I'm just back from the school-supplies distributor. They sell coding robots to primary schools in class sets, under several labels, and re-tender every year. They want a small cube-shaped wheeled robot, 20,000 a year, at a works cost of 24 euros or less.

A child loads a program and lets the robot run on a table or floor. It follows a dark line, notices obstacles ahead, shows simple faces, plays tunes and carries a brick model.

What they need:
- It fits a storage bay 120 mm wide, 100 mm front to back and 110 mm high.
- It weighs 280 g at most, so that a six-year-old can lift it in one hand.
- It does at least 0.25 m/s on the level, and climbs a 10 degree ramp with 100 g of bricks on top.
- It runs three hours of lessons on a charge and recharges within 12 hours overnight.
- It takes the schools' bricks: 8 mm grid, studs 4.8 mm across and 1.8 mm high on top, 4.85 mm pin holes in the sides. Children press bricks on with up to 60 N and pull them off with 15 N.
- A finger will poke the face with 30 N.
- Programs come over the USB type B leads that schools own. Charging trolleys have micro-USB plugs.
- Some schools ban wireless, so it must switch off separately from the robot.
- No child may reach the battery without a tool. A caretaker with a cross-head screwdriver must be able to change it.

On our side, we mould plastics and populate circuit boards. The tool room can fit four side slides in a mould, no more. Assembly is by hand with screwdrivers, and the line has nowhere to leave glue to cure.

---

**What stands on what**

I size the drive at the brief's limits: 280 g of robot and 100 g of bricks. Climbing 10 degrees while gaining 1 m/s², each of two driven wheels needs 0.38 × (9.81 × sin 10° + 1) × 0.017 / 2 = 8.7 mN m on a 17 mm radius, before rolling friction.

For steering I weigh a steered axle against two independently driven wheels. The steered axle needs a steering linkage and can't turn on the spot, so I drive two wheels and let a caster carry the front. A swivelling caster wheel kicks the nose sideways at each reversal, which spoils a child's straight line. A ball doesn't, so the front runs on a 12 mm nylon ball, 46.8 mm ahead of the axle.

The 24 euros settle the motors: bought brushed gearmotors with a 3 mm D shaft, without encoders or an outer bearing. They give 200 rpm and 58 mN m at 6 V. On about 4.9 V that is 163 rpm and 47 mN m at stall, of which I allow 12 mN m for long. A 34 mm wheel then runs at 163 / 60 × π × 34 = 290 mm/s. A 28 mm wheel would give 239 mm/s, too slow.

Four AA rechargeables at about 27 g each would bring the 230 g I estimate to some 292 g, over the limit. One protected 18650 lithium cell weighs 46 g and holds 2.2 Ah × 3.7 V = 8.1 Wh. I lay it crosswise and low, 20.5 mm ahead of the axle, as close behind the USB-B socket as its trough allows. Lengthwise, between face board and rear wall, its middle would have to sit about 7 mm further back, and weight ahead of the axle is what keeps the nose down.

I estimate the bare robot's centre of mass 20 mm ahead of the axle and 40 mm up. With bricks on the middle of the roof, their centre 15 mm over the studs, these become 19 and 61 mm, so it rears at 9.81 × 19 / 61 = 3.1 m/s². A ramp leaves much less, and a full reversal within 0.5 s would use 1.2. The controller therefore takes 1 s over a start or stop and 2 s over a full reversal, which is 0.3 m/s² either way.

**A cube that bricks fit**

Eight studs in a row span 7 × 8 + 4.8 = 60.8 mm. With an 11 mm round on the roof's edge, an 85 mm cube leaves 63 mm flat, so they fit. From the front I set six such rows and leave the roof smooth behind them. Two more rows would stand behind the axle, where a 60 N press tips the robot back and 100 g of bricks leave nothing in hand on the ramp. Wheels outside the cube leave its inside free and make the robot 104.6 mm wide.

Splitting the case left and right would run a seam across the roof and face. I split it low instead, at 27.8 mm above the floor: a tray carries the works, and a shell carries bricks and face. At this volume both are injection moulded in ABS, which is tough and flexes enough for snap hooks.

The shell has holes in all four walls, which takes exactly the four slides we can fit. Since slides form the outside anyway, the walls stand upright; half a degree of draft would lean each by 0.6 mm. Inside, the walls draft from 2 mm at the rim, under a 2.2 mm roof. In front of the 8 × 8 lamp matrix the wall is thinned to about 1.3 mm so that faces shine through.

Snaps alone would let a child in, and screws alone would mean more driving. So two tray hooks catch in slots in the shell's sides, and two countersunk screws hold the rear. A 15 N pull on a front corner stud loads the nearer hook with up to 15 × 70 / 42 / 2 + 15 × 28 / 82 = 17.6 N. Closing bends a hook by 0.84 mm over 13.8 mm; with a rigid foot that strains it 1.5 × 3.5 × 0.84 / 13.8² = 2.3%, which the chosen ABS grade's limit for repeated opening has yet to confirm. Round ears cover the slots. Their pegs are heat-staked inside the shell, so nothing has to cure. But the line works with screwdrivers, so a staking tool has to be agreed with it before release.

**Pokes and presses**

The eyes are two ultrasonic cans on an upright face board. Thirty newtons on one would bend a bare board, so a moulded channel sits right behind both cans and is screwed to two posts of the shell. The bending moment at the eye is 30 × 19 × 45 / 64 = 401 N mm, about 3 MPa in the channel. The nearer post takes 21 N, and a web to the front wall carries it.

Pressing bricks on is harder on the wheels. Sixty newtons on an outer stud put at most 60 × (28 + 49) / 98 = 47 N on one tyre. That gives about 120 MPa where the shaft's flat begins, which steel bears: even mild steel yields only at about 235. The wheel sits close, its tyre's middle 6 mm from the gearbox face, and that is why I can leave out an outer bearing.

The hub is pressed on: a 2.91 ± 0.035 mm bore on a 2.95 to 3.00 mm shaft is 0.005 to 0.125 mm tight, and a slit lets the boss spring. Natural rubber tyres stretch over a ridge on the rim. Each motor lies on ribs under a bracket with two M2 screws, and a key between two gearbox plates stops it sliding out.

The ball runs in an acetal cup and seat, since acetal slides well on nylon. I could screw this caster to the tray, but I hang it from the main board together with the line sensors, so that one surface sets the sensors' height over the floor: 8.4 mm. The price is that presses on the front studs go through the board.

**Wires and the order of work**

The main board carries both USB sockets, the charger, the controller, a buzzer and the motor bridges. Separate slide switches for power and radio reach through the floor. A small board under the roof holds a light sensor and colour lamps.

Each motor has a two-wire lead and the cell a three-wire one. A four-wire harness stays in the head. One ten-wire ribbon, 170 mm long, joins head and chassis, so the head can be held up or laid aside while it is plugged in.

Wheels go onto the shafts at the bench with the gearbox backed up. The motors then slide into the tray from its sides. The brackets follow from above and their M2 screws from below. Then main board with caster, cell holder, cell and cover go in from above. The head is built separately, plugged in, snapped on and screwed. To change the cell, the caretaker takes out the two rear screws, squeezes the tray's sides under the ears, lifts the head, undoes the cover's two screws and pulls the cell's plug. The cell sits in a closed trough whose end walls also keep wires poked through the pin holes off its ends.

**Check against the note**

- Bay: met. 104.6 × 90.2 × 95.8 mm over tyres, eyes and studs, in 120 × 100 × 110.
- Mass: met on an estimate of 230 g against 280, to be weighed.
- Speed: met by calculation. It is 0.29 m/s unloaded, and 0.25 m/s leaves 47 × (1 − 0.25 / 0.29) = 6.5 mN m a wheel for rolling friction.
- Ramp: met by calculation. Torque is 8.7 against 12 mN m. With the bricks on the middle of the roof, 1.3 m/s² is left on the ramp before it rears. Over the rearmost studs, 5.5 mm ahead of the axle, they put the centre of mass (230 × 20 + 100 × 5.5) / 330 = 15.6 mm ahead, which leaves 9.81 × (cos 10° × 15.6 / 61 − sin 10°) = 0.8 m/s². A start or a full reversal uses 0.3. Stability is still thin: tall models need gentler programs, and one built far out over the smooth strip can still rear. Whether the rear feet called for below catch them must be worked out with the feet's gap.
- Three hours: to be tested. It allows 8.1 / 3 = 2.7 W. All lamps lit take 2.5 W before converter losses and driving, so that use falls short. The controller must therefore dim the lamps, which isn't in the model yet, so that three hours, driving included, pass before it stops the drives to spare the cell; how far it dims them has to be measured.
- Recharge: met by calculation. 2.2 Ah at 0.28 A is 7.9 h, plus the tail of the charge, for which 4.1 of the 12 hours remain.
- Brick fit: met in grid, diameters and stud height, all drawn at the brief's sizes; how moulded studs and holes grip the schools' bricks is to be tested. The light sensor ends 0.2 mm below the roof's top; on a spacer 1 mm longer it would keep a brick whose wall, tube or pin lands on it from seating. Each side has eight pin holes, in one row above the ear and one column behind it. A lower row of four would have only about 7.2 mm of depth at three holes, because of the cell, and a square-ended brick on the fourth would overlap the tyre by about 0.5 mm or more.
- 60 N press: missed on studs outside the triangle of tyres and ball, where the robot tips unless held: the front row and others toward the front corners. A brick that reaches back over the smooth strip tips it too when pressed behind the axle. Elsewhere to be tested. The roof may sag 2 mm, and a press on the middle of the front row puts 58 N on the ball, about 58 × 56 / 4 / 8.5 = 95 MPa in a 20 mm strip of main board. Solder joints and gearbox bushes need watching. Against tipping, the tray needs a foot under each corner, front and rear, outside the studs and just off the floor. The gap must be worked out: wide enough for the ramp's start, even when the robot meets it askew, yet so narrow that the leaning robot doesn't carry the pressed stud out past its supports.
- 15 N pull: met by calculation. The 17.6 N act 2.2 mm off the middle of the hook's 3.6 × 3.3 mm section, which gives 17.6 / 11.9 + 17.6 × 2.2 / 6.5 = 7.4 MPa; ABS yields at about 40. 30 N poke: met by calculation for channel and posts, with 3 MPa in the one and at most 21 × 26 / 45 = 12 MPa in the other's web; the gauze in the cans' mouths and the thinned front wall are to be tested.
- USB leads: met in type, but the micro-USB socket lies 1.5 mm behind the outer wall, so the trolleys' plugs are to be tested.
- Separate wireless switch: met. It cuts the radio's own 3.3 V supply and nothing else.
- Line, obstacles, faces and tunes: provided for, to be tested.
- Battery access: met against a child's hands, since the cell's cover has two screws of its own behind the case's two. How easily the hooks let go when a caretaker squeezes the tray is to be tested.
- Works cost: not costed. Parts, moulding and assembly time must be added up against the 24 euros before release. The plain gearmotors, the missing outer bearings, the single cell and one plastic for nine of the moulded pieces serve it.

Without encoders the robot may wander on an open floor; how far must be measured, and the distributor asked whether that will do. The wheel's grip at the loose end of its tolerance must be proved on moulded samples.

The model that follows still lacks the feet, and the robot isn't released until presses toward the front corners or behind the axle no longer tip it.

design.py (build123d, millimetres) builds the pieces and their assembly, and ends with product, the parts list, where each made piece names the folder of its shop programs. Its other words: bodies: what moves as one, the first standing still; joins: how the copies of a body hold; joints: a tree, each at 0 in the pose drawn; rolls: how it runs on the floor; cables: drawn only; order: each copy with the way it comes from, and how far; show: about six seconds of the product at work; set: formed after fitting; along: threaded on before the wire is fixed; carries: the load of its use; yearly: how many are made in a year; spec: the ratings, loads, sizes and flows of such a product; drives: what moves each axis; tools: tool points with their payload; tolerances: datums, sizes and fits that matter, by piece. Part 1 of 2:

FILE: design.py
"""Cube coding robot: two driven wheels and a ball caster under a moulded 85 mm cube.

The eyes look toward -y, the robot's left side is +x, the floor is z = 0.
"""

import functools
import math

from build123d import *


UP = (Align.CENTER, Align.CENTER, Align.MIN)
DOWN = (Align.CENTER, Align.CENTER, Align.MAX)
SIDES = (1, -1)
DRAFT = 0.6
SLOPE = math.tan(math.radians(DRAFT))
SHUT_DRAFT = 3.5  # of faces along which one half of a mould shuts on the other

# Cube
CUBE = 85
HALF = CUBE / 2
CORNER_R = 12
TOP_R = 11
BOTTOM_R = 9
BOTTOM_Z = 9
TOP_Z = BOTTOM_Z + CUBE
SEAM_Z = 27.8
WAVE_END = 24  # across the front the seam waves in tangent arcs, alike on both sides of the middle
WAVE_DIP = (15.6, 2.8)  # x, depth
WAVE_DIP_R = 7
WAVE_MIDDLE = 1.5  # depth
SHELL_WALL = 2  # at the rim; the core's draft thickens it toward the roof
ROOF = 2.2
TRAY_WALL = 2.3
FLOOR_Z = BOTTOM_Z + TRAY_WALL
SKIRT = 1  # the shell's rim outside the tray's tongue
TONGUE_H = 2
TONGUE_PLAY = 0.15
DISPLAY_WALL = 1.1  # at the rim
LATCH_PLAY = 0.2  # by which a square barb passes its edge

SLIDE_LINE = (30, 0.3, 0.12)  # the hairline that the side slides leave: y, width, depth

# The tray's snap hooks catch in slots under the ears, and two screws hold the rear wall.
# With the screws out, one hand squeezes the tray's sides under the ears, which frees both hooks, and the other lifts the shell
HOOK_FACE = HALF - TRAY_WALL + 0.05
HOOK_W = 3.6
HOOK_T = 3.3
HOOK_BARB = 0.95
HOOK_Z = 43.6
HOOK_HEAD = 3.2
CASE_SCREW_X = 21
CASE_SCREW_Z = 33.5
CASE_SCREW = (2.2, 9.5, 3.8, 1.1)  # ISO 7050: thread, length, head's diameter and height
CASE_FACE = HALF - SHELL_WALL - 0.08
CASE_POST = (4.7, 6.5, 3.5)  # width at the root, depth, height over the screw

# Construction-brick faces: studs 4.8 on an 8 mm grid, Technic pin holes 4.85
PITCH = 8
STUDS = 8
STUD_ROWS = 6  # from the front; two more would stand behind the axle
STUD_D = 4.8
STUD_H = 1.8
STUD_HOLLOW = 2.8
STUD_EDGE_R = 0.25
PIN_HOLE_D = 4.85
PIN_HOLES_Z = 57.3
PIN_ROW_Z = PIN_HOLES_Z + 5 * PITCH / 2  # over the ears; under them the cell and the tyres are in the way
PIN_COLUMN_Y = 3 * PITCH

# Face and roof openings
EYES_APART = 26
EYE_Z = TOP_Z - 29.7
EYE_HOLE_D = 16.3
EYE_PROUD = 5.2
MIC_Z = TOP_Z - 15
MIC_HOLE_D = 3
LIGHT_Y = -PITCH / 2
LIGHT_HOLE_D = 3
LIGHT_SUNK = 0.2  # below the roof's top, so that bricks seat over it

# Ears
EAR_Y = -3.2
EAR_Z = 54.9
EAR_TURNS = (0, 30)  # left, right: the ears hang on round pegs, and their bars stand as they were staked
EAR_D = 27
EAR_H = 3.4
EAR_CREST_D = 23.2
EAR_SEAT_Z = 2.7
EAR_FLOOR = 1.1
BAR_R = 6
BAR_W = 2
BAR_LENGTHS = (9.4, 11.6)
BAR_HOLE_D = 1
BAR_HOLE_PITCH = 3.5
DISC_D = 21
DISC_T = 1.2
DISC_HOLE_D = 1.3
PEG_D = 4  # the disc's peg passes through cap and shell
PEG_L = EAR_SEAT_Z + SHELL_WALL + 0.25
PEG_PLAY = 0.2
PEG_HEAD = (6.4, 1)  # heat-staked inside the shell: diameter, height

# Wheels
AXLE_Y = 17.5
WHEEL_D = 34
AXLE_Z = WHEEL_D / 2
WHEEL_W = 6.5
WHEEL_X = 45.8  # inner face
WHEEL_TURNS = (-20, 72)  # left, right: the hub's slit, from rearward toward up
RIM_D = 27.2
RIDGE_H = 0.5  # keeps the tyre on
RIDGE_W = 2
TYRE_STRETCH = 0.7
TYRE_RIBS = 64
TYRE_GROOVE = (0.5, 0.35)  # radius, depth
SPOKE_WINDOW = (4.2, 10.7, 92)  # inner radius, outer radius, degrees
HUB_BOSS_D = 7.5
HUB_BOSS_H = 1.7
HUB_SLIT = 1  # wide enough for a blade of mould steel
HUB_PRESS = 0.09  # the bore is so much under the largest shaft, and the slit lets the boss spring
HUB_BORE_BAND = 0.035  # each way, so that the widest bore still grips the thinnest shaft

# N20 gearmotor: 12 x 10 face, 3 mm D shaft, two M1.6 holes 9 apart
MOTOR_X = 43  # gearbox face
MOTOR_W = 12
MOTOR_H = 10
GEARBOX_L = 9
PLATE_T = 0.8
MID_PLATE = 5.1
CAN_L = 15
END_CAP_L = 1.2
TERMINALS_APART = 7
TERMINAL_L = 2
FACE_HOLES_APART = 9
SHAFT_D = 3
SHAFT_FLAT = 2.5
SHAFT_L = 9.3
MOTOR_SEAT_Z = AXLE_Z - MOTOR_H / 2
MOTOR_WINDOW = (12.4, 11.3)

# Motor brackets
MOTOR_SCREW_X = 30
MOTOR_SCREWS_APART = 18.2
M2_CLEAR = 2.3
BRACKET_Z = FLOOR_Z + 0.25  # the screws draw this gap shut, which clamps the motor on its ribs
BRACKET_KEY = (5, 0.6)  # width, depth
BRACKET_ENDS = (-7, 8.5)  # from the screws
BRACKET_WALL = 1.5
BRACKET_EAR_D = 7
BRACKET_EAR_H = 3.2
NUT_SEAT = 1.4
NUT_AF = 4
NUT_PRESS = 0.08
BRACKET_PEG = (1.8, 2.6, 4.4)  # the tray's pegs: diameter, height, distance inward from the screws

# Caster
CASTER_Y = -29.3
BALL_D = 12
CUP_D = 15.6
CUP_BORE = 12.5
CUP_MOUTH = 10.6
CUP_BOTTOM_Z = 2.3
CUP_EAR_D = 5.6
CUP_EARS_APART = 16.2
CUP_SCREWS_APART = 17.2
CUP_EAR_Z = 6.3
CUP_WINDOW = (2.6, 8.5, 11.1)  # width, from z, to z
SEAT_T = 1.4
SEAT_LEG = (2.4, 0.85, 0.5)  # width at the root, thickness, barb
SEAT_LUG_W = 3

# Openings of the tray
FLOOR_WINDOW = (36.4, 9.8)
CASTER_RELIEF_D = 16.6
LINE_SENSOR_X = 7.1
LINE_SENSOR_Y = -17.4
LINE_SENSOR = (5.8, 10.2, 7)  # a square housing with a TCRT5000's sizes and pins
LINE_WAIST = (6.8, 0.55)  # the recess in each long side: length, depth
LINE_BEVEL = 1.1  # across the face at the receiver's end
LINE_LENS = (2.9, 4.3)  # diameter, distance apart
LINE_SLOT_W = 6.3
LINE_SLOT_END = -12
LINE_TONGUE_Y = -20.9
SWITCH_X = 15.5
RESET_Y = 20.3
RESET_HOLE_D = 4.2
SPRUE_D = 2.2
USB_B_Y = -19.5
USB_B_X = -41.3  # mouth
USB_B = (16.3, 12, 10.4)  # USB type B receptacle: length, width, height
USB_B_LIFT = 0.3
MICRO_Y = -20.7
MICRO_X = 40.9  # mouth
MICRO = (5.2, 7.5, 2.5)  # USB micro-B receptacle: length, width, height
MICRO_WINDOW = (10, 4.4)
MICRO_WINDOW_Z = 17.9
LAMP_YS = (-11.4, -6.3)
LAMP_X = 35.8  # flange
LAMP_HOLE_D = 3
LAMP = (2.9, 3.8, 5.2)  # 3 mm lamp: body, flange, length

# Tapping screws 2.2 and their bosses
PILOT_D = 1.7
BOSS_D = 4.6
BOARD_HOLE_D = 2.4
BOSS_FLOOR = 1.3

# Boards: sizes and places
BOARD_T = 1.6
MAIN_Z = 15.4  # underside
MAIN_TOP = MAIN_Z + BOARD_T
MAIN_SIZE = (78, 78)
MAIN_CORNER_R = 9
MAIN_NOTCH_X = 14
MAIN_NOTCH_W = 16
MAIN_SCREWS = [(sx * 28, sy * 32) for sx in SIDES for sy in SIDES]
FACE_Y = -34  # front side
FACE_BACK = FACE_Y + BOARD_T
FACE_W = 56
FACE_Z = (29, 89)
FACE_RIB_X = 20
FACE_RIB_Z = 80
FACE_SCREWS = [(s * 24.5, 0) for s in SIDES]
RIB_T = 1.5
MATRIX_Z = 42
MATRIX = (20, 6)  # 8 x 8 LED block: side, depth
SONAR_D = 16
SONAR_L = 12
SONAR_MOUTH = 13
MIC = (9.7, 4.5)  # electret capsule: diameter, height
MIC_SPACER = 1.8
TOP_BOARD_Z = 87  # upper side
TOP_BOARD_W = 46
TOP_BOARD_Y = (FACE_BACK + 3, 6)
TOP_SCREWS = [(s * 17, -14) for s in SIDES]

# The face board is screwed to a channel behind the eyes, and this to two posts of the shell by 2.9 tapping screws
BRACE = (12, 13)  # depth, height
BRACE_WALL = 2
BRACE_R = BRACE_WALL / 2  # inside the channel
BRACE_EAR_T = 3
BRACE_HOLE_D = 3.1
POSTS = [(s * 32, FACE_BACK + 5.5) for s in SIDES]
POST_Z = EYE_Z + BRACE_EAR_T / 2
POST_D = 6
POST_PILOT_D = 2.25

# Protected 18650 cell, in a closed trough on four feet under a screwed cover
CELL_D = 18.6
CELL_L = 68
CELL_Y = -3  # as far forward as the USB-B socket allows
CELL_Z = 31.5
CELL_LEAD_D = 1.4
TROUGH_PLAY = 0.2
TROUGH_WALL = 1.4
TROUGH_END = 1.2  # shields the cell's ends from wires poked through the pin holes
SADDLE_X = 12
HOLDER_FEET = (44, 12)  # apart in x and y
HOLDER_SCREWS = [(sx * HOLDER_FEET[0] / 2, CELL_Y + sy * HOLDER_FEET[1] / 2) for sx in SIDES for sy in SIDES]
HOLDER_FOOT = 2
FOOT_D = 7.2
WELL_D = 4.8
COVER_SCREW_Y = 13.6
COVER_EAR = (7, 2)  # width, thickness
COVER_BOSS_H = 8

# Switches and JST connectors
SLIDE = (8.5, 3.7, 3.5)
SLIDE_LEVER = (2, 1.5, 4)
SLIDE_TRAVEL = 2
TACT = (6, 3.5, 5)  # side, body height, button height
TACT_TRAVEL = 0.25
PH = {"pitch": 2, "ends": 3.9, "width": 4.5, "height": 6, "mated": 8, "hole": 0.75}
XH = {"pitch": 2.5, "ends": 4.9, "width": 5.75, "height": 7, "mated": 9.8, "hole": 0.95}
MOTOR_LINK, CELL_LINK, TOP_LINK, FACE_LINK = (PH, 2), (XH, 3), (PH, 4), (PH, 10)  # series, ways
RIBBON_X = 6
LEAD_PITCH = 2.54

# Leads of the soldered parts: hole diameter and places, in each part's own x and y
SLIDE_PINS = (0.9, [(x, 0) for x in (-2.5, 0, 2.5)])
LINE_PINS = (1, [(-2.75, 1.27), (-2.75, -1.27), (2.75, -1.27), (2.75, 1.27)])  # cathode, anode, collector, emitter
LINE_CLIPS = (2.5, [(0, s * 1.9) for s in SIDES])
LINE_PEG = (1, [(-4.65, -2.45)])
USB_B_PINS = (0.92, [(-15, 1.25), (-15, -1.25), (-13, -1.25), (-13, 1.25)])
USB_B_LEGS = (2.33, [(-10.29, s * 6.02) for s in SIDES])
MICRO_PEGS = (0.85, [(-3.4, s * 3.4) for s in SIDES])
LAMP_PINS = (0.9, [(-1.5, s * LEAD_PITCH / 2) for s in SIDES])
TWO_PINS = (0.8, [(s * LEAD_PITCH / 2, 0) for s in SIDES])
THREE_PINS = (0.9, [(k * LEAD_PITCH, 0) for k in range(3)])
SONAR_PINS = (1.2, [(s * 5, 0) for s in SIDES])
MATRIX_PINS = (0.8, [(s * (k - 3.5) * 2.5, -s * 7.5) for s in SIDES for k in range(8)])


def link_pins(series, ways):
    return series["hole"], [((k - (ways - 1) / 2) * series["pitch"], 0) for k in range(ways)]


def above(x, y, turn=0):
    """A part's place on the component side of a board."""
    return Location((x, y, BOARD_T), (0, 0, turn))


def below(x, y, turn=0):
    """A part's place on the other side."""
    return Location((x, y, 0), (0, 0, turn)) * Rotation(0, 180, 0)


# Where the boards lie, and where the parts stand on them
MAIN_AT = Location((0, 0, MAIN_Z))
FACE_AT = Location(Plane((0, FACE_Y, EYE_Z), x_dir=(-1, 0, 0), z_dir=(0, 1, 0)))
TOP_AT = Location((0, 0, TOP_BOARD_Z), (0, 180, 0))
SWITCHES_ON = [below(s * SWITCH_X, CASTER_Y, 90) for s in SIDES]
LINE_SENSORS_ON = [below(s * LINE_SENSOR_X, LINE_SENSOR_Y, 90) for s in SIDES]
RESET_ON = below(0, RESET_Y)
USB_B_ON = above(USB_B_X, USB_B_Y, 180)
MICRO_ON = above(MICRO_X, MICRO_Y)
LAMPS_ON = [above(LAMP_X, y) for y in LAMP_YS]
MOTOR_SOCKETS_ON = [above(s * 9, AXLE_Y, -s * 90) for s in SIDES]
CELL_SOCKET_ON = above(15.5, -19.8, 90)
FACE_SOCKET_ON_MAIN = above(RIBBON_X, 29.5)
RECEIVER_ON = above(13, 34.5, 180)
SONARS_ON = [below(s * EYES_APART / 2, 0) for s in (-1, 1)]
MIC_ON = below(0, MIC_Z - EYE_Z)
MATRIX_ON = below(0, MATRIX_Z - EYE_Z)
FACE_SOCKET_ON = above(-RIBBON_X, -10.8, 180)
TOP_SOCKET_ON_FACE = above(14, -10.8, 180)
LIGHT_ON = below(0, LIGHT_Y)
TOP_SOCKET_ON = above(0, -13, 0)
CASTER_SCREWS = [(s * CUP_SCREWS_APART / 2, CASTER_Y) for s in SIDES]
CELL_AT = Location((0, CELL_Y, CELL_Z))


def spots(place, points):
    """Points of a part, in the x and y of its board."""
    return [tuple((place * Location(p)).position)[:2] for p in points]


# ---------------------------------------------------------------- the cube


@functools.cache
def rounded_cup(inset, rim_z, end_z, radius, draft):
    """The cube, less inset at the seam, from rim_z to an end at end_z whose edge had that radius."""
    way = math.copysign(1, end_z - rim_z)
    at_rim = inset - abs(rim_z - SEAM_Z) * math.tan(math.radians(draft))
    with BuildPart() as cup:
        with BuildSketch(Plane((0, 0, rim_z), x_dir=(1, 0, 0), z_dir=(0, 0, way))):
            RectangleRounded(CUBE - 2 * at_rim, CUBE - 2 * at_rim, CORNER_R - at_rim)
        extrude(amount=abs(end_z - rim_z), taper=draft)
        fillet(cup.faces().sort_by(Axis.Z)[-1 if way > 0 else 0].edges(), radius - inset)
    return cup.part


@functools.cache
def under_seam(lift=0, reach=70):
    """All that lies under the seam, which waves across the front."""
    z = SEAM_Z + lift
    dip, crests = Vector(WAVE_DIP[0], z - WAVE_DIP[1]), (Vector(0, z - WAVE_MIDDLE), Vector(WAVE_END, z))
    with BuildPart() as under:
        with Locations((0, 0, z)):
            Box(2 * reach, 2 * reach, reach, align=DOWN)
        with BuildSketch(Plane.XZ.offset(HALF - 6)):
            with BuildLine():
                for crest in crests:
                    rise = crest - dip
                    turn = dip + rise * (2 * WAVE_DIP_R * rise.Y / rise.length**2)  # where the dip's arc runs into the crest's
                    TangentArc(dip, turn, tangent=(rise.X, 0))
                    TangentArc(crest, turn, tangent=(-rise.X, 0))
                Polyline(crests[1], (WAVE_END, z + 1), (0, z + 1), crests[0])
            make_face()
            mirror(about=Plane.YZ)
        extrude(amount=reach, mode=Mode.SUBTRACT)
    return under.part


@functools.cache
def rim_step(inset, height):
    """What lies inside the rim by inset, up to height over the seam."""
    with BuildPart() as step:
        with BuildSketch(Plane.XY.offset(SEAM_Z - 5)):
            RectangleRounded(CUBE - 2 * inset, CUBE - 2 * inset, CORNER_R - inset)
        extrude(amount=10)
        add(under_seam(height), mode=Mode.INTERSECT)
    return step.part


@functools.cache
def slab(width, length, z0, z1, draft=DRAFT):
    """A drafted block, width by length at z0, that narrows toward z1."""
    with BuildPart() as block:
        with BuildSketch(Plane((0, 0, z0), x_dir=(1, 0, 0), z_dir=(0, 0, z1 - z0))):
            Rectangle(width, length)
        extrude(amount=abs(z1 - z0), taper=draft)
    return block.part


@functools.cache
def web(profile, width):
    """A rib or arm of that outline in y and z, drafted in its width."""
    heights = [z for _, z in profile]
    with BuildPart() as rib:
        with BuildSketch(Plane.YZ):
            Polygon(*profile, align=None)
        extrude(amount=width, both=True)
        add(slab(width, 2 * CUBE, min(heights) - 0.1, max(heights) + 0.1), mode=Mode.INTERSECT)
    return rib.part


@functools.cache
def pilot_hole(depth, d=PILOT_D):
    """A cored hole for a tapping screw, with its lead-in, from z = 0 down."""
    lean = depth * SLOPE / 2
    with BuildPart() as hole:
        Cone(d / 2 - lean, d / 2 + lean, depth, align=DOWN)
        Cone(d / 2, d / 2 + 0.3 + lean, 0.3 + lean, align=DOWN)
    return hole.part


@functools.cache
def countersunk(d, head, length, rim):
    """A shank under a 90 degree head whose top is at z = 0."""
    with BuildPart() as shape:
        with BuildSketch(Plane.XZ):
            Polygon((0, 0), (0, -length), (d / 2, -length), (d / 2, -rim - (head - d) / 2), (head / 2, -rim), (head / 2, 0), align=None)
        revolve(axis=Axis.Z)
    return shape.part


def shell_room():
    return rounded_cup(SHELL_WALL, SEAM_Z - 6, TOP_Z - ROOF, TOP_R - 0.3, 0.5)


def shell_rebate():
    return rim_step(SKIRT, TONGUE_H + TONGUE_PLAY)


def tray_room():
    return rounded_cup(TRAY_WALL, SEAM_Z + 6, FLOOR_Z, BOTTOM_R, DRAFT)


HOOK_PLACES = [Rotation(0, 0, -s * 90) for s in SIDES]
CASE_SCREWS_AT = [Location((s * CASE_SCREW_X, HALF, CASE_SCREW_Z), (-90, 0, 0)) for s in SIDES]


@functools.cache
def display_channel():
    """The front wall is thinner in the middle, for the matrix's light and the microphone."""
    with BuildPart() as channel:
        with BuildSketch(Plane.XY.offset(SEAM_Z - 4)):
            with Locations((0, DISPLAY_WALL - HALF)):
                Trapezoid(MATRIX[0] + 12, 3, 30, rotation=180, align=(Align.CENTER, Align.MAX))
        extrude(amount=MIC_Z + MIC[0] / 2 + 0.4 - SEAM_Z + 4, taper=0.5)
    return channel.part


@functools.cache
def hairline():
    _, width, depth = SLIDE_LINE
    with BuildPart() as line:
        with BuildSketch(Plane.XZ):
            for inset, mode in ((-1, Mode.ADD), (depth, Mode.SUBTRACT)):
                with Locations((0, TOP_Z / 2)):
                    RectangleRounded(CUBE - 2 * inset, TOP_Z - 2 * inset, TOP_R - inset, mode=mode)
            with Locations((HALF - TOP_R - 0.5, SEAM_Z - 1)):
                Rectangle(CUBE, CUBE, align=Align.MIN, mode=Mode.INTERSECT)
        extrude(amount=width / 2, both=True)
    return line.part


def make_shell():
    thread, _, head, _ = CASE_SCREW
    with BuildPart() as shell:
        add(rounded_cup(0, SEAM_Z - 4, TOP_Z, TOP_R, 0))
        add(shell_room(), mode=Mode.SUBTRACT)
        add(under_seam(), mode=Mode.SUBTRACT)
        add(shell_rebate(), mode=Mode.SUBTRACT)
        add(display_channel(), mode=Mode.SUBTRACT)
        # hollow studs, and the light sensor's hole between two of them
        with BuildSketch(Plane.XY.offset(TOP_Z)):
            with Locations((0, (STUD_ROWS - STUDS) * PITCH / 2)):
                with GridLocations(PITCH, PITCH, STUDS, STUD_ROWS):
                    Circle(STUD_D / 2)
                    Circle(STUD_HOLLOW / 2, mode=Mode.SUBTRACT)
        extrude(amount=STUD_H)
        fillet([e for e in shell.edges().group_by(Axis.Z)[-1] if e.radius > STUD_HOLLOW / 2 + 0.1], STUD_EDGE_R)
        with Locations((0, LIGHT_Y, TOP_Z)):
            Cylinder(LIGHT_HOLE_D / 2, 2 * ROOF, align=DOWN, mode=Mode.SUBTRACT)
        # through both sides: pin holes, the hole of the ear's peg and the hook's slot
        with BuildSketch(Plane.YZ):
            with Locations((0, PIN_ROW_Z)):
                with GridLocations(PITCH, 0, 4, 1):
                    Circle(PIN_HOLE_D / 2)
            with Locations((PIN_COLUMN_Y, PIN_HOLES_Z)):
                with GridLocations(0, PITCH, 1, 4):
                    Circle(PIN_HOLE_D / 2)
            with Locations((EAR_Y, EAR_Z)):
                Circle((PEG_D + PEG_PLAY) / 2)
            with Locations((0, HOOK_Z - LATCH_PLAY)):
                Rectangle(HOOK_W, HOOK_HEAD + 2 * LATCH_PLAY, align=(Align.CENTER, Align.MIN))
        extrude(amount=CUBE, both=True, mode=Mode.SUBTRACT)
        # the slides' hairlines, from the seam up over the top edge
        with Locations(*[Location((0, sy * SLIDE_LINE[0], 0), (0, 0, turn)) for sy in SIDES for turn in (0, 180)]):
            add(hairline(), mode=Mode.SUBTRACT)
        # eyes and microphone
        with BuildSketch(Plane.XZ):
            with Locations(*[(s * EYES_APART / 2, EYE_Z) for s in SIDES]):
                Circle(EYE_HOLE_D / 2)
            with Locations((0, MIC_Z)):
                Circle(MIC_HOLE_D / 2)
        extrude(amount=CUBE, mode=Mode.SUBTRACT)
        # countersunk holes in the rear wall
        with Locations(*CASE_SCREWS_AT):
            add(countersunk(thread + 0.2, head + 0.2, SHELL_WALL + 1, 0.2), mode=Mode.SUBTRACT)
        # ribs that the face board's top bears on, and the brace's posts, webbed to the front wall
        with BuildPart():
            with Locations(*[(s * FACE_RIB_X, FACE_Y - 5, 0) for s in SIDES]):
                add(slab(RIB_T, 10, TOP_Z - ROOF + 0.5, FACE_RIB_Z))
            with Locations(*[(x, y - 8, 0) for x, y in POSTS]):
                add(slab(RIB_T + 0.1, 16, TOP_Z - ROOF + 0.5, POST_Z + 0.5))
            with Locations(*[(x, y, POST_Z) for x, y in POSTS]):
                Cone(POST_D / 2, POST_D / 2 + (TOP_Z - POST_Z) * SLOPE, TOP_Z - POST_Z, align=UP)
            add(rounded_cup(1.5, SEAM_Z, TOP_Z - 1.5, TOP_R, 0), mode=Mode.INTERSECT)
        with Locations(*[Location((x, y, POST_Z), (180, 0, 0)) for x, y in POSTS]):
            add(pilot_hole(TOP_Z - ROOF - POST_Z - 1, POST_PILOT_D), mode=Mode.SUBTRACT)
        # bosses for the top board
        with BuildSketch(Plane.XY.offset(TOP_BOARD_Z)):
            with Locations(*TOP_SCREWS):
                Circle(BOSS_D / 2)
        extrude(amount=TOP_Z - ROOF - TOP_BOARD_Z, taper=-DRAFT)
        with Locations(*[Location((x, y, TOP_BOARD_Z), (180, 0, 0)) for x, y in TOP_SCREWS]):
            add(pilot_hole(TOP_Z - BOSS_FLOOR - TOP_BOARD_Z), mode=Mode.SUBTRACT)
    return shell.part


MOTOR_SCREWS = [(sx * MOTOR_SCREW_X, AXLE_Y + sy * MOTOR_SCREWS_APART / 2) for sx in SIDES for sy in SIDES]
BRACKET_PEGS = [(x - math.copysign(BRACKET_PEG[2], x), y) for x, y in MOTOR_SCREWS]
LAMP_Z = MAIN_TOP + LAMP[1] / 2


@functools.cache
def wall_channels():
    """The grooves in the tray's wall down which the charging socket and the lamps pass."""
    with BuildPart() as channels:
        for y, width in ((MICRO_Y, MICRO_WINDOW[0] - 0.6), (sum(LAMP_YS) / 2, LAMP_YS[1] - LAMP_YS[0] + LAMP[1] + 0.6)):
            with Locations((MICRO_X - 1.5, y, 0)):
                add(slab(4, width, SEAM_Z + 4, MAIN_TOP - 0.2))
                with Locations((0, 0, SEAM_Z)):
                    Box(6, width + 0.4, 4, align=UP)  # the tongue is left out over them
    return channels.part


def make_tray():
    back, tip, rim = HOOK_FACE - HOOK_T, HOOK_Z + HOOK_HEAD, SEAM_Z + TONGUE_H
    heel = ((HALF - 3.5, FLOOR_Z + 1.2), (HALF - 1.6, BOTTOM_Z + 7), (HALF - 1.6, rim))  # inside the tray's round edge and wall
    hook = ((back - (tip - FLOOR_Z) * SLOPE, FLOOR_Z), *heel, (HOOK_FACE, rim), (HOOK_FACE, HOOK_Z),
            (HOOK_FACE + HOOK_BARB, HOOK_Z), (HOOK_FACE + HOOK_BARB, HOOK_Z + 0.6), (HOOK_FACE - 0.3, tip), (back, tip))
    post_w, post_l, over = CASE_POST
    inner, top = CASE_FACE - post_l, CASE_SCREW_Z + over
    post = ((inner - (top - FLOOR_Z) * SLOPE, FLOOR_Z - 0.5), (inner + 1.5, FLOOR_Z - 0.5), *heel, (CASE_FACE, rim), (CASE_FACE, top - 1), (CASE_FACE - 1, top), (inner, top))
    peg_d, peg_h, _ = BRACKET_PEG
    with BuildPart() as tray:
        add(rounded_cup(0, SEAM_Z + 1, BOTTOM_Z, BOTTOM_R, DRAFT))
        add(under_seam(), mode=Mode.INTERSECT)
        add(rim_step(SKIRT + TONGUE_PLAY, TONGUE_H))
        add(tray_room(), mode=Mode.SUBTRACT)
        # snap hooks, and posts for the case screws
        with Locations(*HOOK_PLACES):
            add(web(hook, HOOK_W))
        with Locations(*[(s * CASE_SCREW_X, 0, 0) for s in SIDES]):
            add(web(post, post_w))
            with Locations(Location((0, CASE_FACE, CASE_SCREW_Z), (-90, 0, 0))):
                add(pilot_hole(post_l + 0.2), mode=Mode.SUBTRACT)
        # pegs for the motor brackets
        with Locations(*[(x, y, FLOOR_Z) for x, y in BRACKET_PEGS]):
            Cylinder(peg_d / 2, peg_h - 0.3, align=UP)
            with Locations((0, 0, peg_h - 0.3)):
                Cone(peg_d / 2, peg_d / 2 - 0.3, 0.3, align=UP)
        # bosses for the main board
        with BuildSketch(Plane.XY.offset(MAIN_Z)):
            with Locations(*MAIN_SCREWS, *HOLDER_SCREWS):
                Circle(BOSS_D / 2)
        extrude(amount=FLOOR_Z - MAIN_Z - 0.2, taper=-DRAFT)
        with Locations(*[(x, y, MAIN_Z) for x, y in MAIN_SCREWS + HOLDER_SCREWS]):
            add(pilot_hole(MAIN_Z - BOTTOM_Z - BOSS_FLOOR), mode=Mode.SUBTRACT)
        # ribs under the motors
        with BuildSketch(Plane.XY.offset(MOTOR_SEAT_Z)):
            with Locations(*[(s * (MOTOR_X - GEARBOX_L - 6), AXLE_Y) for s in SIDES]):
                with GridLocations(0, 4.4, 1, 2):
                    Rectangle(17, 1.2)
        extrude(amount=FLOOR_Z - MOTOR_SEAT_Z)
        # the floor's openings: caster and switches, line sensors, reset button, motor screws
        with BuildSketch(Plane.XY.offset(BOTTOM_Z)) as openings:
            with Locations((0, CASTER_Y)):
                RectangleRounded(*FLOOR_WINDOW, 1.2)
                Circle(CASTER_RELIEF_D / 2)
                Rectangle(2 * LINE_SENSOR_X, LINE_TONGUE_Y - CASTER_Y, align=(Align.CENTER, Align.MIN))
            with Locations(*[(s * LINE_SENSOR_X, CASTER_Y) for s in SIDES]):
                Rectangle(LINE_SLOT_W, LINE_SLOT_END - CASTER_Y, align=(Align.CENTER, Align.MIN))
            fillet([v for v in openings.vertices() if abs(v.Y - CASTER_Y - FLOOR_WINDOW[1] / 2) < 0.01 and abs(v.X) < SWITCH_X], 1.2)
            with Locations((0, RESET_Y)):
                Circle(RESET_HOLE_D / 2)
            with Locations(*MOTOR_SCREWS):
                Circle(M2_CLEAR / 2)
        extrude(amount=5, mode=Mode.SUBTRACT)
        with BuildSketch(Plane.XY.offset(BOTTOM_Z)):  # the ring round the sprue's scar
            Circle(SPRUE_D / 2 + 0.5)
            Circle(SPRUE_D / 2, mode=Mode.SUBTRACT)
        extrude(amount=0.2, mode=Mode.SUBTRACT)
        # gearbox windows
        with Locations(*[(s * (HALF - 2), AXLE_Y, MOTOR_SEAT_Z) for s in SIDES]):
            Box(12, *MOTOR_WINDOW, align=UP, mode=Mode.SUBTRACT)
        # right side: the notch of the USB-B socket
        with Locations((-HALF, USB_B_Y, MAIN_TOP + USB_B_LIFT - 0.2)):
            Box(8, USB_B[1] + 0.4, 20, align=UP, mode=Mode.SUBTRACT)
        # left side: the charging socket's window and the two lamp holes
        with BuildSketch(Plane.YZ.offset(HALF)):
            with Locations((MICRO_Y, MICRO_WINDOW_Z)):
                Rectangle(*MICRO_WINDOW)
            with Locations(*[(y, LAMP_Z) for y in LAMP_YS]):
                Circle(LAMP_HOLE_D / 2)
        extrude(amount=-4, mode=Mode.SUBTRACT)
        add(wall_channels(), mode=Mode.SUBTRACT)
    return tray.part


# ---------------------------------------------------------------- ears: z points out of the shell's side


def ear_bars(play=0):
    """Three bars round a triangle."""
    short, long, half = BAR_LENGTHS[0] / 2 + play, BAR_LENGTHS[1] / 2 + play, BAR_W / 2 + play
    with BuildSketch() as bars:
        with PolarLocations(BAR_R, 3, start_angle=-90):
            Polygon((-half, -short), (half, -long), (half, long), (-half, short), align=None)
    return bars.sketch


EAR_UNDER = EAR_SEAT_Z - EAR_FLOOR


def make_ear_cap():
    foot, crest, seat = EAR_D / 2, EAR_CREST_D / 2, DISC_D / 2 + 0.15
    bore = (PEG_D + PEG_PLAY) / 2
    with BuildPart() as cap:
        with BuildSketch(Plane.XZ):
            with BuildLine():
                RadiusArc((foot, 0), (crest, EAR_H), -4.5)
                Polyline((crest, EAR_H), (crest - 0.5, EAR_H), (seat, EAR_SEAT_Z), (bore + 0.3, EAR_SEAT_Z), (bore, EAR_SEAT_Z - 0.3), (bore, 0),
                         (bore + 1.2, 0), (bore + 1.3, EAR_UNDER), (crest - 0.3, EAR_UNDER), (foot - 1.4, 0), (foot, 0))
            make_face()
        revolve(axis=Axis.Z)
        with BuildSketch(Plane.XY.offset(EAR_SEAT_Z)):
            add(ear_bars())
        extrude(amount=DISC_T - 0.1)
        with BuildSketch():
            with PolarLocations(BAR_R, 3, start_angle=-90):
                with GridLocations(0, BAR_HOLE_PITCH, 1, 3):
                    Circle(BAR_HOLE_D / 2)
        extrude(amount=2 * EAR_H, mode=Mode.SUBTRACT)
    return cap.part


def make_ear_disc(staked=True):
    """As moulded, the peg is longer by the volume of its head."""
    head, height = PEG_HEAD
    end, bore = PEG_D / 2 - PEG_L * SLOPE, DISC_HOLE_D / 2 + (DISC_T + PEG_L) * SLOPE
    tail = height * (head**2 / 4 - bore**2) / (end**2 - bore**2)
    with BuildPart() as disc:
        Cylinder(DISC_D / 2, DISC_T, align=UP)
        fillet(disc.edges().sort_by(Axis.Z)[-1], 0.4)
        Cone(end, PEG_D / 2, PEG_L, align=DOWN)
        with Locations((0, 0, -PEG_L)):
            if staked:
                Cylinder(head / 2, height, align=DOWN)
            else:
                Cone(end - tail * SLOPE, end, tail, align=DOWN)
        chamfer(disc.edges().sort_by(Axis.Z)[0], 0.2)
        with BuildSketch():
            add(ear_bars(0.12))
        extrude(amount=DISC_T, mode=Mode.SUBTRACT)
        with Locations((0, 0, DISC_T)):
            Cone(DISC_HOLE_D / 2 + 2 * PEG_L * SLOPE, DISC_HOLE_D / 2, 2 * PEG_L, align=DOWN, mode=Mode.SUBTRACT)
    return disc.part


# ---------------------------------------------------------------- wheels: z points outward, the slit lies along x


def spoke_windows():
    inner, outer, span = SPOKE_WINDOW
    far = (2 * outer * math.cos(math.radians(span / 2)), 2 * outer * math.sin(math.radians(span / 2)))
    with BuildSketch() as window:
        Circle(outer)
        Circle(inner, mode=Mode.SUBTRACT)
        Polygon((0, 0), (far[0], -far[1]), far, align=None, mode=Mode.INTERSECT)
        fillet(window.vertices().group_by(Axis.X)[-1].filter_by(lambda v: abs(v.Y) > 1) or window.vertices().group_by(Axis.X)[-2], 2.2)
        fillet(window.vertices().group_by(Axis.X)[0], 1)
    with BuildSketch() as windows:
        with PolarLocations(0, 3):
            add(window.sketch)
    return windows.sketch


def rim_section(radius):
    """The rim's face with its ridge, from the inner side to the outer."""
    a, b = (WHEEL_W - RIDGE_W) / 2, (WHEEL_W + RIDGE_W) / 2
    return [(radius, 0), (radius, a - RIDGE_H), (radius + RIDGE_H, a), (radius + RIDGE_H, b), (radius, b + RIDGE_H), (radius, WHEEL_W)]


def make_wheel_hub():
    bore = (SHAFT_D - HUB_PRESS) / 2
    with BuildPart() as hub:
        with BuildSketch(Plane.XZ):
            Polygon((0, -HUB_BOSS_H), (HUB_BOSS_D / 2 - 0.4, -HUB_BOSS_H), (HUB_BOSS_D / 2, 0.4 - HUB_BOSS_H), (HUB_BOSS_D / 2, 0), *rim_section(RIM_D / 2), (0, WHEEL_W), align=None)
        revolve(axis=Axis.Z)
        with BuildSketch(Plane.XY.offset(WHEEL_W / 2)):
            add(spoke_windows())
        extrude(amount=WHEEL_W / 2, both=True, taper=-1, mode=Mode.SUBTRACT)
        # D bore for the N20 shaft, slit so that it grips
        with BuildSketch(Plane.XY.offset(-HUB_BOSS_H)):
            Circle(bore)
            with Locations((SHAFT_D / 2 - SHAFT_FLAT, 0)):
                Rectangle(SHAFT_D, SHAFT_D, align=(Align.MAX, Align.CENTER), mode=Mode.SUBTRACT)
        extrude(amount=WHEEL_W + HUB_BOSS_H, mode=Mode.SUBTRACT)
        with Locations((SPOKE_WINDOW[0] / 2 + 0.5, 0, 0)):
            add(slab(SPOKE_WINDOW[0], HUB_SLIT, -HUB_BOSS_H - 0.1, WHEEL_W + 0.1), mode=Mode.SUBTRACT)
        with Locations((0, 0, -HUB_BOSS_H)):
            Cone(bore + 0.3, bore - 0.6, 0.9, align=UP, mode=Mode.SUBTRACT)
        # the spokes' ends are cored from the inner side
        with PolarLocations(SPOKE_WINDOW[1] - 0.5, 3, start_angle=60):
            Cone(1.4, 1.3, WHEEL_W - 2, align=UP, mode=Mode.SUBTRACT)
    return hub.part


def make_tyre():
    radius, depth = TYRE_GROOVE
    with BuildPart() as tyre:
        with BuildSketch(Plane.XZ) as section:
            Polygon((WHEEL_D / 2, 0), (WHEEL_D / 2, WHEEL_W), *rim_section((RIM_D - TYRE_STRETCH) / 2)[::-1], align=None)
            fillet(section.vertices().group_by(Axis.X)[-1], 1.3)
            chamfer(section.vertices().group_by(Axis.X)[0].filter_by(lambda v: abs(v.Y - WHEEL_W / 2) > RIDGE_W), 0.45)
        revolve(axis=Axis.Z)
        with PolarLocations(WHEEL_D / 2 + radius - depth, TYRE_RIBS, start_angle=180 / TYRE_RIBS):
            Cylinder(radius, WHEEL_W, align=UP, mode=Mode.SUBTRACT)
    return tyre.part


# ---------------------------------------------------------------- motor bracket: x points outward from the screws

BRACKET_ROOF = AXLE_Z + MOTOR_H / 2 - BRACKET_Z


@functools.cache
def bracket_body():
    length, height = BRACKET_ENDS[1] - BRACKET_ENDS[0], BRACKET_ROOF + BRACKET_WALL
    with BuildPart() as body:
        with Locations((sum(BRACKET_ENDS) / 2, 0, 0)):
            add(slab(2 * length, MOTOR_W + 2 * BRACKET_WALL + 0.3, 0, height))
            add(slab(length, 2 * MOTOR_W, 0, height, SHUT_DRAFT), mode=Mode.INTERSECT)
        fillet([e for e in body.edges().group_by(Axis.Z)[-1] if abs(e.center().Y) > 1], 1.5)
    return body.part


@functools.cache
def bracket_room():
    """The motor's tunnel, and the corner that clears the tray's round edge."""
    with BuildPart() as room:
        add(slab(40, MOTOR_W + 0.04 + 2 * (BRACKET_ROOF + 1) * SLOPE, -1, BRACKET_ROOF))
        with BuildSketch(Plane.XZ):
            Polygon((3, -1), (BRACKET_ENDS[1] + 1, -1), (BRACKET_ENDS[1] + 1, 4.5), align=None)
        extrude(amount=MOTOR_W, both=True)
    return room.part


def make_motor_bracket():
    ears = [(0, s * MOTOR_SCREWS_APART / 2) for s in SIDES]
    key = GEARBOX_L - MID_PLATE - 2 * PLATE_T
    peg_d, peg_h, inward = BRACKET_PEG
    with BuildPart() as bracket:
        add(bracket_body())
        with BuildSketch():
            SlotCenterToCenter(MOTOR_SCREWS_APART, BRACKET_EAR_D, rotation=90)
        extrude(amount=BRACKET_EAR_H, taper=DRAFT)
        # lugs for the tray's pegs
        with BuildSketch():
            with Locations((-inward, 0)):
                SlotCenterToCenter(MOTOR_SCREWS_APART, peg_d + 2.2, rotation=90)
        extrude(amount=peg_h, taper=DRAFT)
        with Locations(*[(-inward, y) for _, y in ears]):
            Cylinder(peg_d / 2 + 0.05, BRACKET_ROOF + 2, align=UP, mode=Mode.SUBTRACT)
            Cone(peg_d / 2 + 0.35, peg_d / 2 + 0.05, 0.3, align=UP, mode=Mode.SUBTRACT)
        add(bracket_room(), mode=Mode.SUBTRACT)
        # the key drops between two plates of the gearbox
        with Locations((MOTOR_X - MOTOR_SCREW_X - MID_PLATE - PLATE_T - key / 2, 0, BRACKET_ROOF)):
            Box(key - 0.3, *BRACKET_KEY, align=DOWN)
        # ISO 4032 M2 nuts are pressed into these traps, whose mouths lead them in
        with BuildSketch(Plane.XY.offset(NUT_SEAT)):
            with Locations(*ears):
                RegularPolygon((NUT_AF - NUT_PRESS) / 2, 6, major_radius=False)
        extrude(amount=BRACKET_EAR_H - NUT_SEAT, mode=Mode.SUBTRACT)
        with BuildSketch(Plane.XY.offset(BRACKET_EAR_H - 0.3)):
            with Locations(*ears):
                RegularPolygon(NUT_AF / 2 + 0.02, 6, major_radius=False)
        extrude(amount=BRACKET_ROOF, taper=-0.5, mode=Mode.SUBTRACT)
        with Locations(*ears):
            Cylinder(M2_CLEAR / 2, NUT_SEAT, align=UP, mode=Mode.SUBTRACT)
    return bracket.part


# ---------------------------------------------------------------- caster: origin on the floor under the ball

SEAT_R = CUP_BORE / 2 - 0.05


@functools.cache
def cup_room():
    top = CUP_BORE / 2 + (MAIN_Z - BALL_D / 2) * SLOPE
    with BuildPart() as room:
        with BuildSketch(Plane.XZ):
            with BuildLine():
                RadiusArc((CUP_MOUTH / 2, CUP_BOTTOM_Z + 0.5), (CUP_BORE / 2, BALL_D / 2), -CUP_BORE / 2)
                Polyline((CUP_BORE / 2, BALL_D / 2), (top, MAIN_Z), (0, MAIN_Z), (0, CUP_BOTTOM_Z), (CUP_MOUTH / 2, CUP_BOTTOM_Z), (CUP_MOUTH / 2, CUP_BOTTOM_Z + 0.5))
            make_face()
        revolve(axis=Axis.Z)
        with Locations((0, 0, MAIN_Z)):  # notches for the seat's lugs
            Box(SEAT_LUG_W + 0.2, CUP_D + 0.4, SEAT_T, align=DOWN)
    return room.part


def make_caster_cup():
    width, low, high = CUP_WINDOW
    ears = [(s * CUP_EARS_APART / 2, 0) for s in SIDES]
    with BuildPart() as cup:
        with Locations((0, 0, CUP_BOTTOM_Z)):
            Cone(CUP_D / 2 - 0.07, CUP_D / 2 + 0.07, MAIN_Z - CUP_BOTTOM_Z, align=UP)
        fillet(cup.edges().sort_by(Axis.Z)[0], 1.2)
        with BuildPart() as ear:
            with Locations(*[(x, y, CUP_EAR_Z) for x, y in ears]):
                Cone(CUP_EAR_D / 2 - 0.05, CUP_EAR_D / 2 + 0.05, MAIN_Z - CUP_EAR_Z, align=UP)
            fillet(ear.edges().group_by(Axis.Z)[0], 0.5)
        add(cup_room(), mode=Mode.SUBTRACT)
        with Locations((0, 0, low)):
            with PolarLocations(CUP_D / 2, 4, start_angle=45):
                Box(5, width, high - low, align=UP, mode=Mode.SUBTRACT)
        with Locations(*[(x, 0, MAIN_Z) for x, _ in CASTER_SCREWS]):
            add(pilot_hole(MAIN_Z - CUP_EAR_Z - 2), mode=Mode.SUBTRACT)
    return cup.part


def make_caster_seat():
    """The ball slides in its hollow; four legs snap into the cup's windows."""
    width, thick, barb = SEAT_LEG
    under, catch = MAIN_Z - SEAT_T, CUP_WINDOW[2] - LATCH_PLAY
    with BuildPart() as seat:
        with Locations((0, 0, MAIN_Z)):
            Cylinder(SEAT_R - 0.05, SEAT_T, align=DOWN)
            Box(SEAT_LUG_W, CUP_D - 0.2, SEAT_T, align=DOWN)
        with Locations((0, 0, under)):
            Cone(3.2, 3.5, under - BALL_D + 0.8, align=DOWN)
        with Locations((0, 0, BALL_D / 2 - 0.1)):
            Sphere(BALL_D / 2 + 0.1, rotation=(90, 0, 0), mode=Mode.SUBTRACT)
        with Locations((0, 0, MAIN_Z)):
            Cone(2, 2.2, MAIN_Z - BALL_D - SEAT_T, align=DOWN, mode=Mode.SUBTRACT)
        with BuildPart():
            with BuildSketch(Plane.XZ):
                Polygon((SEAT_R - thick - 0.1, under), (SEAT_R - thick, catch - 1.6), (SEAT_R - 0.1, catch - 1.6), (SEAT_R + barb, catch - 0.4), (SEAT_R + barb, catch), (SEAT_R, catch),
                        (SEAT_R - 0.05, under), align=None)
            revolve(axis=Axis.Z)
            with BuildPart(mode=Mode.INTERSECT):
                with PolarLocations(SEAT_R, 4, start_angle=45):
                    add(slab(4, width, under + 0.1, catch - 2, SHUT_DRAFT))
    return seat.part


def make_caster_ball():
    with BuildPart() as ball:
        Sphere(BALL_D / 2)
    return ball.part


# ---------------------------------------------------------------- cell holder and cover: origin in the middle of the cell

TROUGH_BORE = CELL_D / 2 + TROUGH_PLAY
TROUGH_R = TROUGH_BORE + TROUGH_WALL
TROUGH_L = CELL_L + 0.3
FOOT_Z = MAIN_TOP - CELL_Z
FEET = [(x, y - CELL_Y) for x, y in HOLDER_SCREWS]
COVER_SCREWS = [(0, s * COVER_SCREW_Y) for s in SIDES]
LEAD_XS = [CELL_L / 2 - 2.5 - k * (CELL_LEAD_D + 0.4) for k in range(CELL_LINK[1])]


@functools.cache
def cell_bore():
    """The cell's room, which two saddles narrow until they touch it."""
    with BuildPart() as bore:
        Cylinder(TROUGH_BORE, 2 * CELL_L, rotation=(0, 90, 0))
        with GridLocations(2 * SADDLE_X, 0, 2, 1):
            Box(TROUGH_WALL, 2 * CELL_D, 2 * CELL_D, mode=Mode.SUBTRACT)
        Cylinder(CELL_D / 2, CELL_L, rotation=(0, 90, 0))
    return bore.part


@functools.cache
def trough_room():
    """The bore and all above its middle, between the end walls."""
    reach = TROUGH_R + 1
    with BuildPart() as room:
        add(cell_bore())
        Box(2 * CELL_L, 4 * reach, reach, align=UP)
        add(slab(TROUGH_L + 2 * reach * SLOPE, 4 * reach, reach, -reach), mode=Mode.INTERSECT)
    return room.part

def make_cell_holder():
    length, foot_h = TROUGH_L + 2 * TROUGH_END, -FOOT_Z - 4.3
    with BuildPart() as holder:
        for way in SIDES:
            add(slab(length, 2 * CELL_D, 0, way * CELL_D))
        Cylinder(TROUGH_R, 2 * CELL_L, rotation=(0, 90, 0), mode=Mode.INTERSECT)
        with Locations(*[(x, y, FOOT_Z) for x, y in FEET]):
            Cone(FOOT_D / 2 - foot_h * SLOPE, FOOT_D / 2, foot_h, align=UP)
        # bosses for the cover's screws, each on a web
        with Locations(*COVER_SCREWS):
            Cone(BOSS_D / 2, BOSS_D / 2 + COVER_BOSS_H * SLOPE, COVER_BOSS_H, align=DOWN)
        add(slab(RIB_T, 2 * COVER_SCREW_Y, 0, -COVER_BOSS_H))
        add(trough_room(), mode=Mode.SUBTRACT)
        with Locations(*COVER_SCREWS):
            add(pilot_hole(COVER_BOSS_H - BOSS_FLOOR), mode=Mode.SUBTRACT)
        # the feet are hollow for the screws' heads
        with Locations(*[(x, y, FOOT_Z) for x, y in FEET]):
            Cylinder(BOARD_HOLE_D / 2, HOLDER_FOOT, align=UP, mode=Mode.SUBTRACT)
            with Locations((0, 0, HOLDER_FOOT)):
                Cone(WELL_D / 2 - 0.1, WELL_D / 2 + 0.05, -FOOT_Z - HOLDER_FOOT, align=UP, mode=Mode.SUBTRACT)
    return holder.part


def cover_span():
    """What lies between the cover's leaning ends."""
    return slab(TROUGH_L - 0.2, 2 * CELL_D, 0, CELL_D, SHUT_DRAFT)


def make_cell_cover():
    """Drops between the holder's end walls; the leads lie in the slot at one end."""
    width, thick = COVER_EAR
    slot = CELL_LEAD_D + 0.6
    with BuildPart() as cover:
        Cylinder(TROUGH_R, 2 * CELL_L, rotation=(0, 90, 0))
        add(cover_span(), mode=Mode.INTERSECT)
        with BuildSketch():
            SlotCenterToCenter(2 * COVER_SCREW_Y, width, rotation=90)
            with Locations(*COVER_SCREWS):
                Circle(BOARD_HOLE_D / 2, mode=Mode.SUBTRACT)
        extrude(amount=thick)
        add(cell_bore(), mode=Mode.SUBTRACT)
        with BuildSketch():
            with Locations((CELL_L / 2, 0)):
                SlotCenterToCenter(CELL_L - 2 * LEAD_XS[-1], slot)
        extrude(amount=CELL_D, mode=Mode.SUBTRACT)
    return cover.part


def make_cell():
    with BuildPart() as cell:
        Cylinder(CELL_D / 2, CELL_L, rotation=(0, 90, 0))
        fillet(cell.edges().filter_by(GeomType.CIRCLE), 0.8)
    return cell.part


# ---------------------------------------------------------------- face brace: origin on the face board's back, between the eyes

BRACE_AT = Location((0, FACE_BACK, EYE_Z))
BRACE_SCREWS = [(x, y - FACE_BACK) for x, y in POSTS]
BRACE_BOSSES = [Location((x, 0, z), (90, 0, 0)) for x, z in FACE_SCREWS]


@functools.cache
def brace_room():
    depth, height = BRACE
    with BuildPart() as room:
        with BuildSketch(Plane((0, 0, 0), x_dir=(1, 0, 0), z_dir=(0, 1, 0))):
            RectangleRounded(FACE_W - 2 * BRACE_WALL, height - 2 * BRACE_WALL, BRACE_R + 0.5)
        extrude(amount=depth - BRACE_WALL, taper=DRAFT)
        fillet(room.faces().sort_by(Axis.Y)[-1].edges(), BRACE_R)
    return room.part


def make_face_brace():
    """A channel whose flanges bear on the board right behind both cans, over and under their pins."""
    depth, height = BRACE
    boss_l = depth - BRACE_WALL
    with BuildPart() as brace:
        with Locations((0, depth / 2 - 1, 0)):
            for way in SIDES:
                add(slab(FACE_W, depth + 2, 0, way * height / 2))
        Box(CUBE, depth, height, align=(Align.CENTER, Align.MIN, Align.CENTER), mode=Mode.INTERSECT)
        fillet(brace.edges().filter_by(Axis.X).group_by(Axis.Y)[-2], BRACE_R + BRACE_WALL)
        with BuildSketch() as ears:
            Rectangle(2 * BRACE_SCREWS[0][0] + 8, depth, align=(Align.CENTER, Align.MIN))
            fillet(ears.vertices(), 3)
            with Locations(*BRACE_SCREWS):
                Circle(BRACE_HOLE_D / 2, mode=Mode.SUBTRACT)
        extrude(amount=BRACE_EAR_T / 2, both=True)
        add(brace_room(), mode=Mode.SUBTRACT)
        with Locations(*BRACE_BOSSES):
            Cone(BOSS_D / 2 + boss_l * SLOPE, BOSS_D / 2, boss_l, align=DOWN)
            add(pilot_hole(boss_l), mode=Mode.SUBTRACT)
    return brace.part


# ---------------------------------------------------------------- bare boards

MAIN_LEADS = ([(p, SLIDE_PINS) for p in SWITCHES_ON] + [(p, holes) for p in LINE_SENSORS_ON for holes in (LINE_PINS, LINE_CLIPS, LINE_PEG)] + [(p, LAMP_PINS) for p in LAMPS_ON]
              + [(p, link_pins(*MOTOR_LINK)) for p in MOTOR_SOCKETS_ON]
              + [(USB_B_ON, USB_B_PINS), (USB_B_ON, USB_B_LEGS), (MICRO_ON, MICRO_PEGS), (CELL_SOCKET_ON, link_pins(*CELL_LINK)), (FACE_SOCKET_ON_MAIN, link_pins(*FACE_LINK)),
                 (RECEIVER_ON, THREE_PINS)])
FACE_LEADS = [(p, SONAR_PINS) for p in SONARS_ON] + [(MIC_ON, TWO_PINS), (MATRIX_ON, MATRIX_PINS), (FACE_SOCKET_ON, link_pins(*FACE_LINK)), (TOP_SOCKET_ON_FACE, link_pins(*TOP_LINK))]
TOP_LEADS = [(LIGHT_ON, TWO_PINS), (TOP_SOCKET_ON, link_pins(*TOP_LINK))]


def main_outline():
    with BuildSketch() as outline:
        RectangleRounded(*MAIN_SIZE, MAIN_CORNER_R)
        with Locations(*[(s * (MAIN_NOTCH_X + 20), AXLE_Y) for s in SIDES]):
            RectangleRounded(40, MAIN_NOTCH_W, 1.5, mode=Mode.SUBTRACT)
        # the board passes down between the tray's hooks and posts
        with Locations(*[(s * HOOK_FACE, 0) for s in SIDES]):
            RectangleRounded(2 * (HOOK_T + 0.8), HOOK_W + 1, 0.8, mode=Mode.SUBTRACT)
        with Locations(*[(s * CASE_SCREW_X, CASE_FACE) for s in SIDES]):
            RectangleRounded(CASE_POST[0] + 1, 2 * (CASE_POST[1] + 0.8), 0.8, mode=Mode.SUBTRACT)
    return outline.sketch


def face_outline():
    with BuildSketch() as outline:
        with Locations((0, sum(FACE_Z) / 2 - EYE_Z)):
            RectangleRounded(FACE_W, FACE_Z[1] - FACE_Z[0], 1.5)
    return outline.sketch


def top_outline():
    with BuildSketch() as outline:
        with Locations((0, sum(TOP_BOARD_Y) / 2)):
            RectangleRounded(TOP_BOARD_W, TOP_BOARD_Y[1] - TOP_BOARD_Y[0], 2)
    return outline.sketch


def bare_board(outline, screws, leads):
    with BuildPart() as board:
        with BuildSketch():
            add(outline)
            for screw in screws:
                with Locations(screw):
                    Circle(BOARD_HOLE_D / 2, mode=Mode.SUBTRACT)
            for place, (hole, points) in leads:
                with Locations(*spots(place, points)):
                    Circle(hole / 2, mode=Mode.SUBTRACT)
        extrude(amount=BOARD_T)
    return board.part


def make_main_board():
    return bare_board(main_outline(), MAIN_SCREWS + HOLDER_SCREWS + CASTER_SCREWS, MAIN_LEADS)


def make_face_board():
    return bare_board(face_outline(), FACE_SCREWS, FACE_LEADS)


def make_top_board():
    return bare_board(top_outline(), TOP_SCREWS, TOP_LEADS)


# ---------------------------------------------------------------- N20 gearmotor: the face on z = 0, the shaft toward +z, the wide side along x

GEAR_POSTS = [(s * 4.2, s * 3.2) for s in SIDES]
GEAR_PINS = [(s * 2.3, -s * 1.2) for s in SIDES]
MOTOR_END = -GEARBOX_L - CAN_L


def toothed(radius, teeth):
    with BuildSketch() as gear:
        Circle(radius - 0.35)
        with PolarLocations(radius - 0.3, teeth):
            Rectangle(0.6, 0.3)
    return gear.sketch


def make_gearbox_frame():
    with BuildPart() as frame:
        for depth in (0, MID_PLATE, GEARBOX_L - PLATE_T):
            with BuildSketch(Plane.XY.offset(-depth)):
                RectangleRounded(MOTOR_W, MOTOR_H, 0.6)
            extrude(amount=-PLATE_T)
        with Locations(*GEAR_POSTS):
            Cylinder(1.3, GEARBOX_L, align=DOWN)
        Cylinder(1.95, 0.6, align=UP)  # output bush
        Cylinder(SHAFT_D / 2 + 0.02, 2 * (MID_PLATE + PLATE_T), mode=Mode.SUBTRACT)
        with GridLocations(FACE_HOLES_APART, 0, 2, 1):
            Cylinder(0.8, PLATE_T, align=DOWN, mode=Mode.SUBTRACT)
        with Locations(*[(x, y, -MID_PLATE) for x, y in GEAR_PINS]):
            Cylinder(0.5, PLATE_T, align=DOWN, mode=Mode.SUBTRACT)
    return frame.part


def make_gear_train():
    with BuildPart() as gears:
        with BuildSketch(Plane.XY.offset(-MID_PLATE - PLATE_T)):
            with Locations(*GEAR_PINS):
                add(toothed(2.75, 24))
        extrude(amount=-1.4)
        with Locations(*[(x, y, -MID_PLATE - PLATE_T) for x, y in GEAR_PINS]):
            Cylinder(0.5, PLATE_T + 0.2, align=UP)
        with BuildSketch(Plane.XY.offset(0.2 - MID_PLATE)):
            with Locations(*GEAR_PINS):
                add(toothed(1.05, 9))
        extrude(amount=1.7)
    return gears.part


def make_output_shaft():
    with BuildPart() as shaft:
        with Locations((0, 0, -MID_PLATE - PLATE_T)):
            Cylinder(SHAFT_D / 2, SHAFT_L + MID_PLATE + PLATE_T, align=UP)
        chamfer(shaft.edges().sort_by(Axis.Z)[-1], 0.3)
        with Locations((SHAFT_D / 2 - SHAFT_FLAT, 0, 0.9)):
            Box(SHAFT_D, SHAFT_D, SHAFT_L, align=(Align.MAX, Align.CENTER, Align.MIN), mode=Mode.SUBTRACT)
        with BuildSketch(Plane.XY.offset(-PLATE_T - 0.1)):
            add(toothed(3.8, 32))
        extrude(amount=-2)
    return shaft.part


def can_section():
    with BuildSketch() as section:
        Circle(MOTOR_W / 2)
        Rectangle(MOTOR_W + 1, MOTOR_H, mode=Mode.INTERSECT)
    return section.sketch


def make_motor_can():
    with BuildPart() as can:
        with BuildSketch(Plane.XY.offset(-GEARBOX_L)):
            add(can_section())
        extrude(amount=END_CAP_L - CAN_L)
    return can.part


def make_motor_end_cap():
    with BuildPart() as cap:
        with BuildSketch(Plane.XY.offset(MOTOR_END)):
            add(can_section())
        extrude(amount=END_CAP_L)
        with Locations((0, 0, MOTOR_END)):
            Cylinder(2.5, 1.2, align=DOWN)
            with GridLocations(TERMINALS_APART, 0, 2, 1):
                Box(0.3, 1.5, TERMINAL_L, align=DOWN)
    return cap.part


# ---------------------------------------------------------------- soldered parts: each seats on its board at z = 0


def leads(pins, top=0.1):
    """Wires through a board's holes, clipped 1 mm behind it."""
    hole, points = pins
    with BuildPart() as wires:
        with Locations(*[(x, y, top) for x, y in points]):
            Cylinder(hole / 2 - 0.15, top + BOARD_T + 1, align=DOWN)
    return wires.part


SONAR_FRONT = HALF + EYE_PROUD + FACE_Y
MIC_FRONT = MIC_SPACER + MIC[1]


def make_sonar_can():
    with BuildPart() as can:
        with Locations((0, 0, SONAR_FRONT)):
            Cylinder(SONAR_D / 2, SONAR_L, align=DOWN)
            fillet(can.edges().sort_by(Axis.Z)[-1], 0.5)
            Cylinder(SONAR_MOUTH / 2, 7, align=DOWN, mode=Mode.SUBTRACT)
        with Locations((0, 0, SONAR_FRONT - 7)):
            Cone(1.5, 3.5, 3, align=UP)  # horn
        Cylinder(SONAR_D / 2 - 1.5, SONAR_FRONT - SONAR_L, align=UP)  # base
        add(leads(SONAR_PINS))
    return can.part


def make_sonar_mesh():
    cells = [(0.8 * i, 0.8 * j) for i in range(-7, 8) for j in range(-7, 8) if math.hypot(i, j) < 6.5]
    with BuildPart() as mesh:
        with BuildSketch(Plane.XY.offset(SONAR_FRONT - 0.4)):
            Circle(SONAR_MOUTH / 2)
            with Locations(*cells):
                Rectangle(0.45, 0.45, mode=Mode.SUBTRACT)
        extrude(amount=-0.2)
        with BuildSketch(Plane.XY.offset(SONAR_FRONT - 0.6)):
            Circle(SONAR_MOUTH / 2)
            Circle(SONAR_MOUTH / 2 - 0.8, mode=Mode.SUBTRACT)
        extrude(amount=-6.4)
        with BuildSketch(Plane.XY.offset(SONAR_FRONT - 7)):
            Circle(SONAR_MOUTH / 2)
            Circle(2, mode=Mode.SUBTRACT)
        extrude(amount=0.4)
    return mesh.part
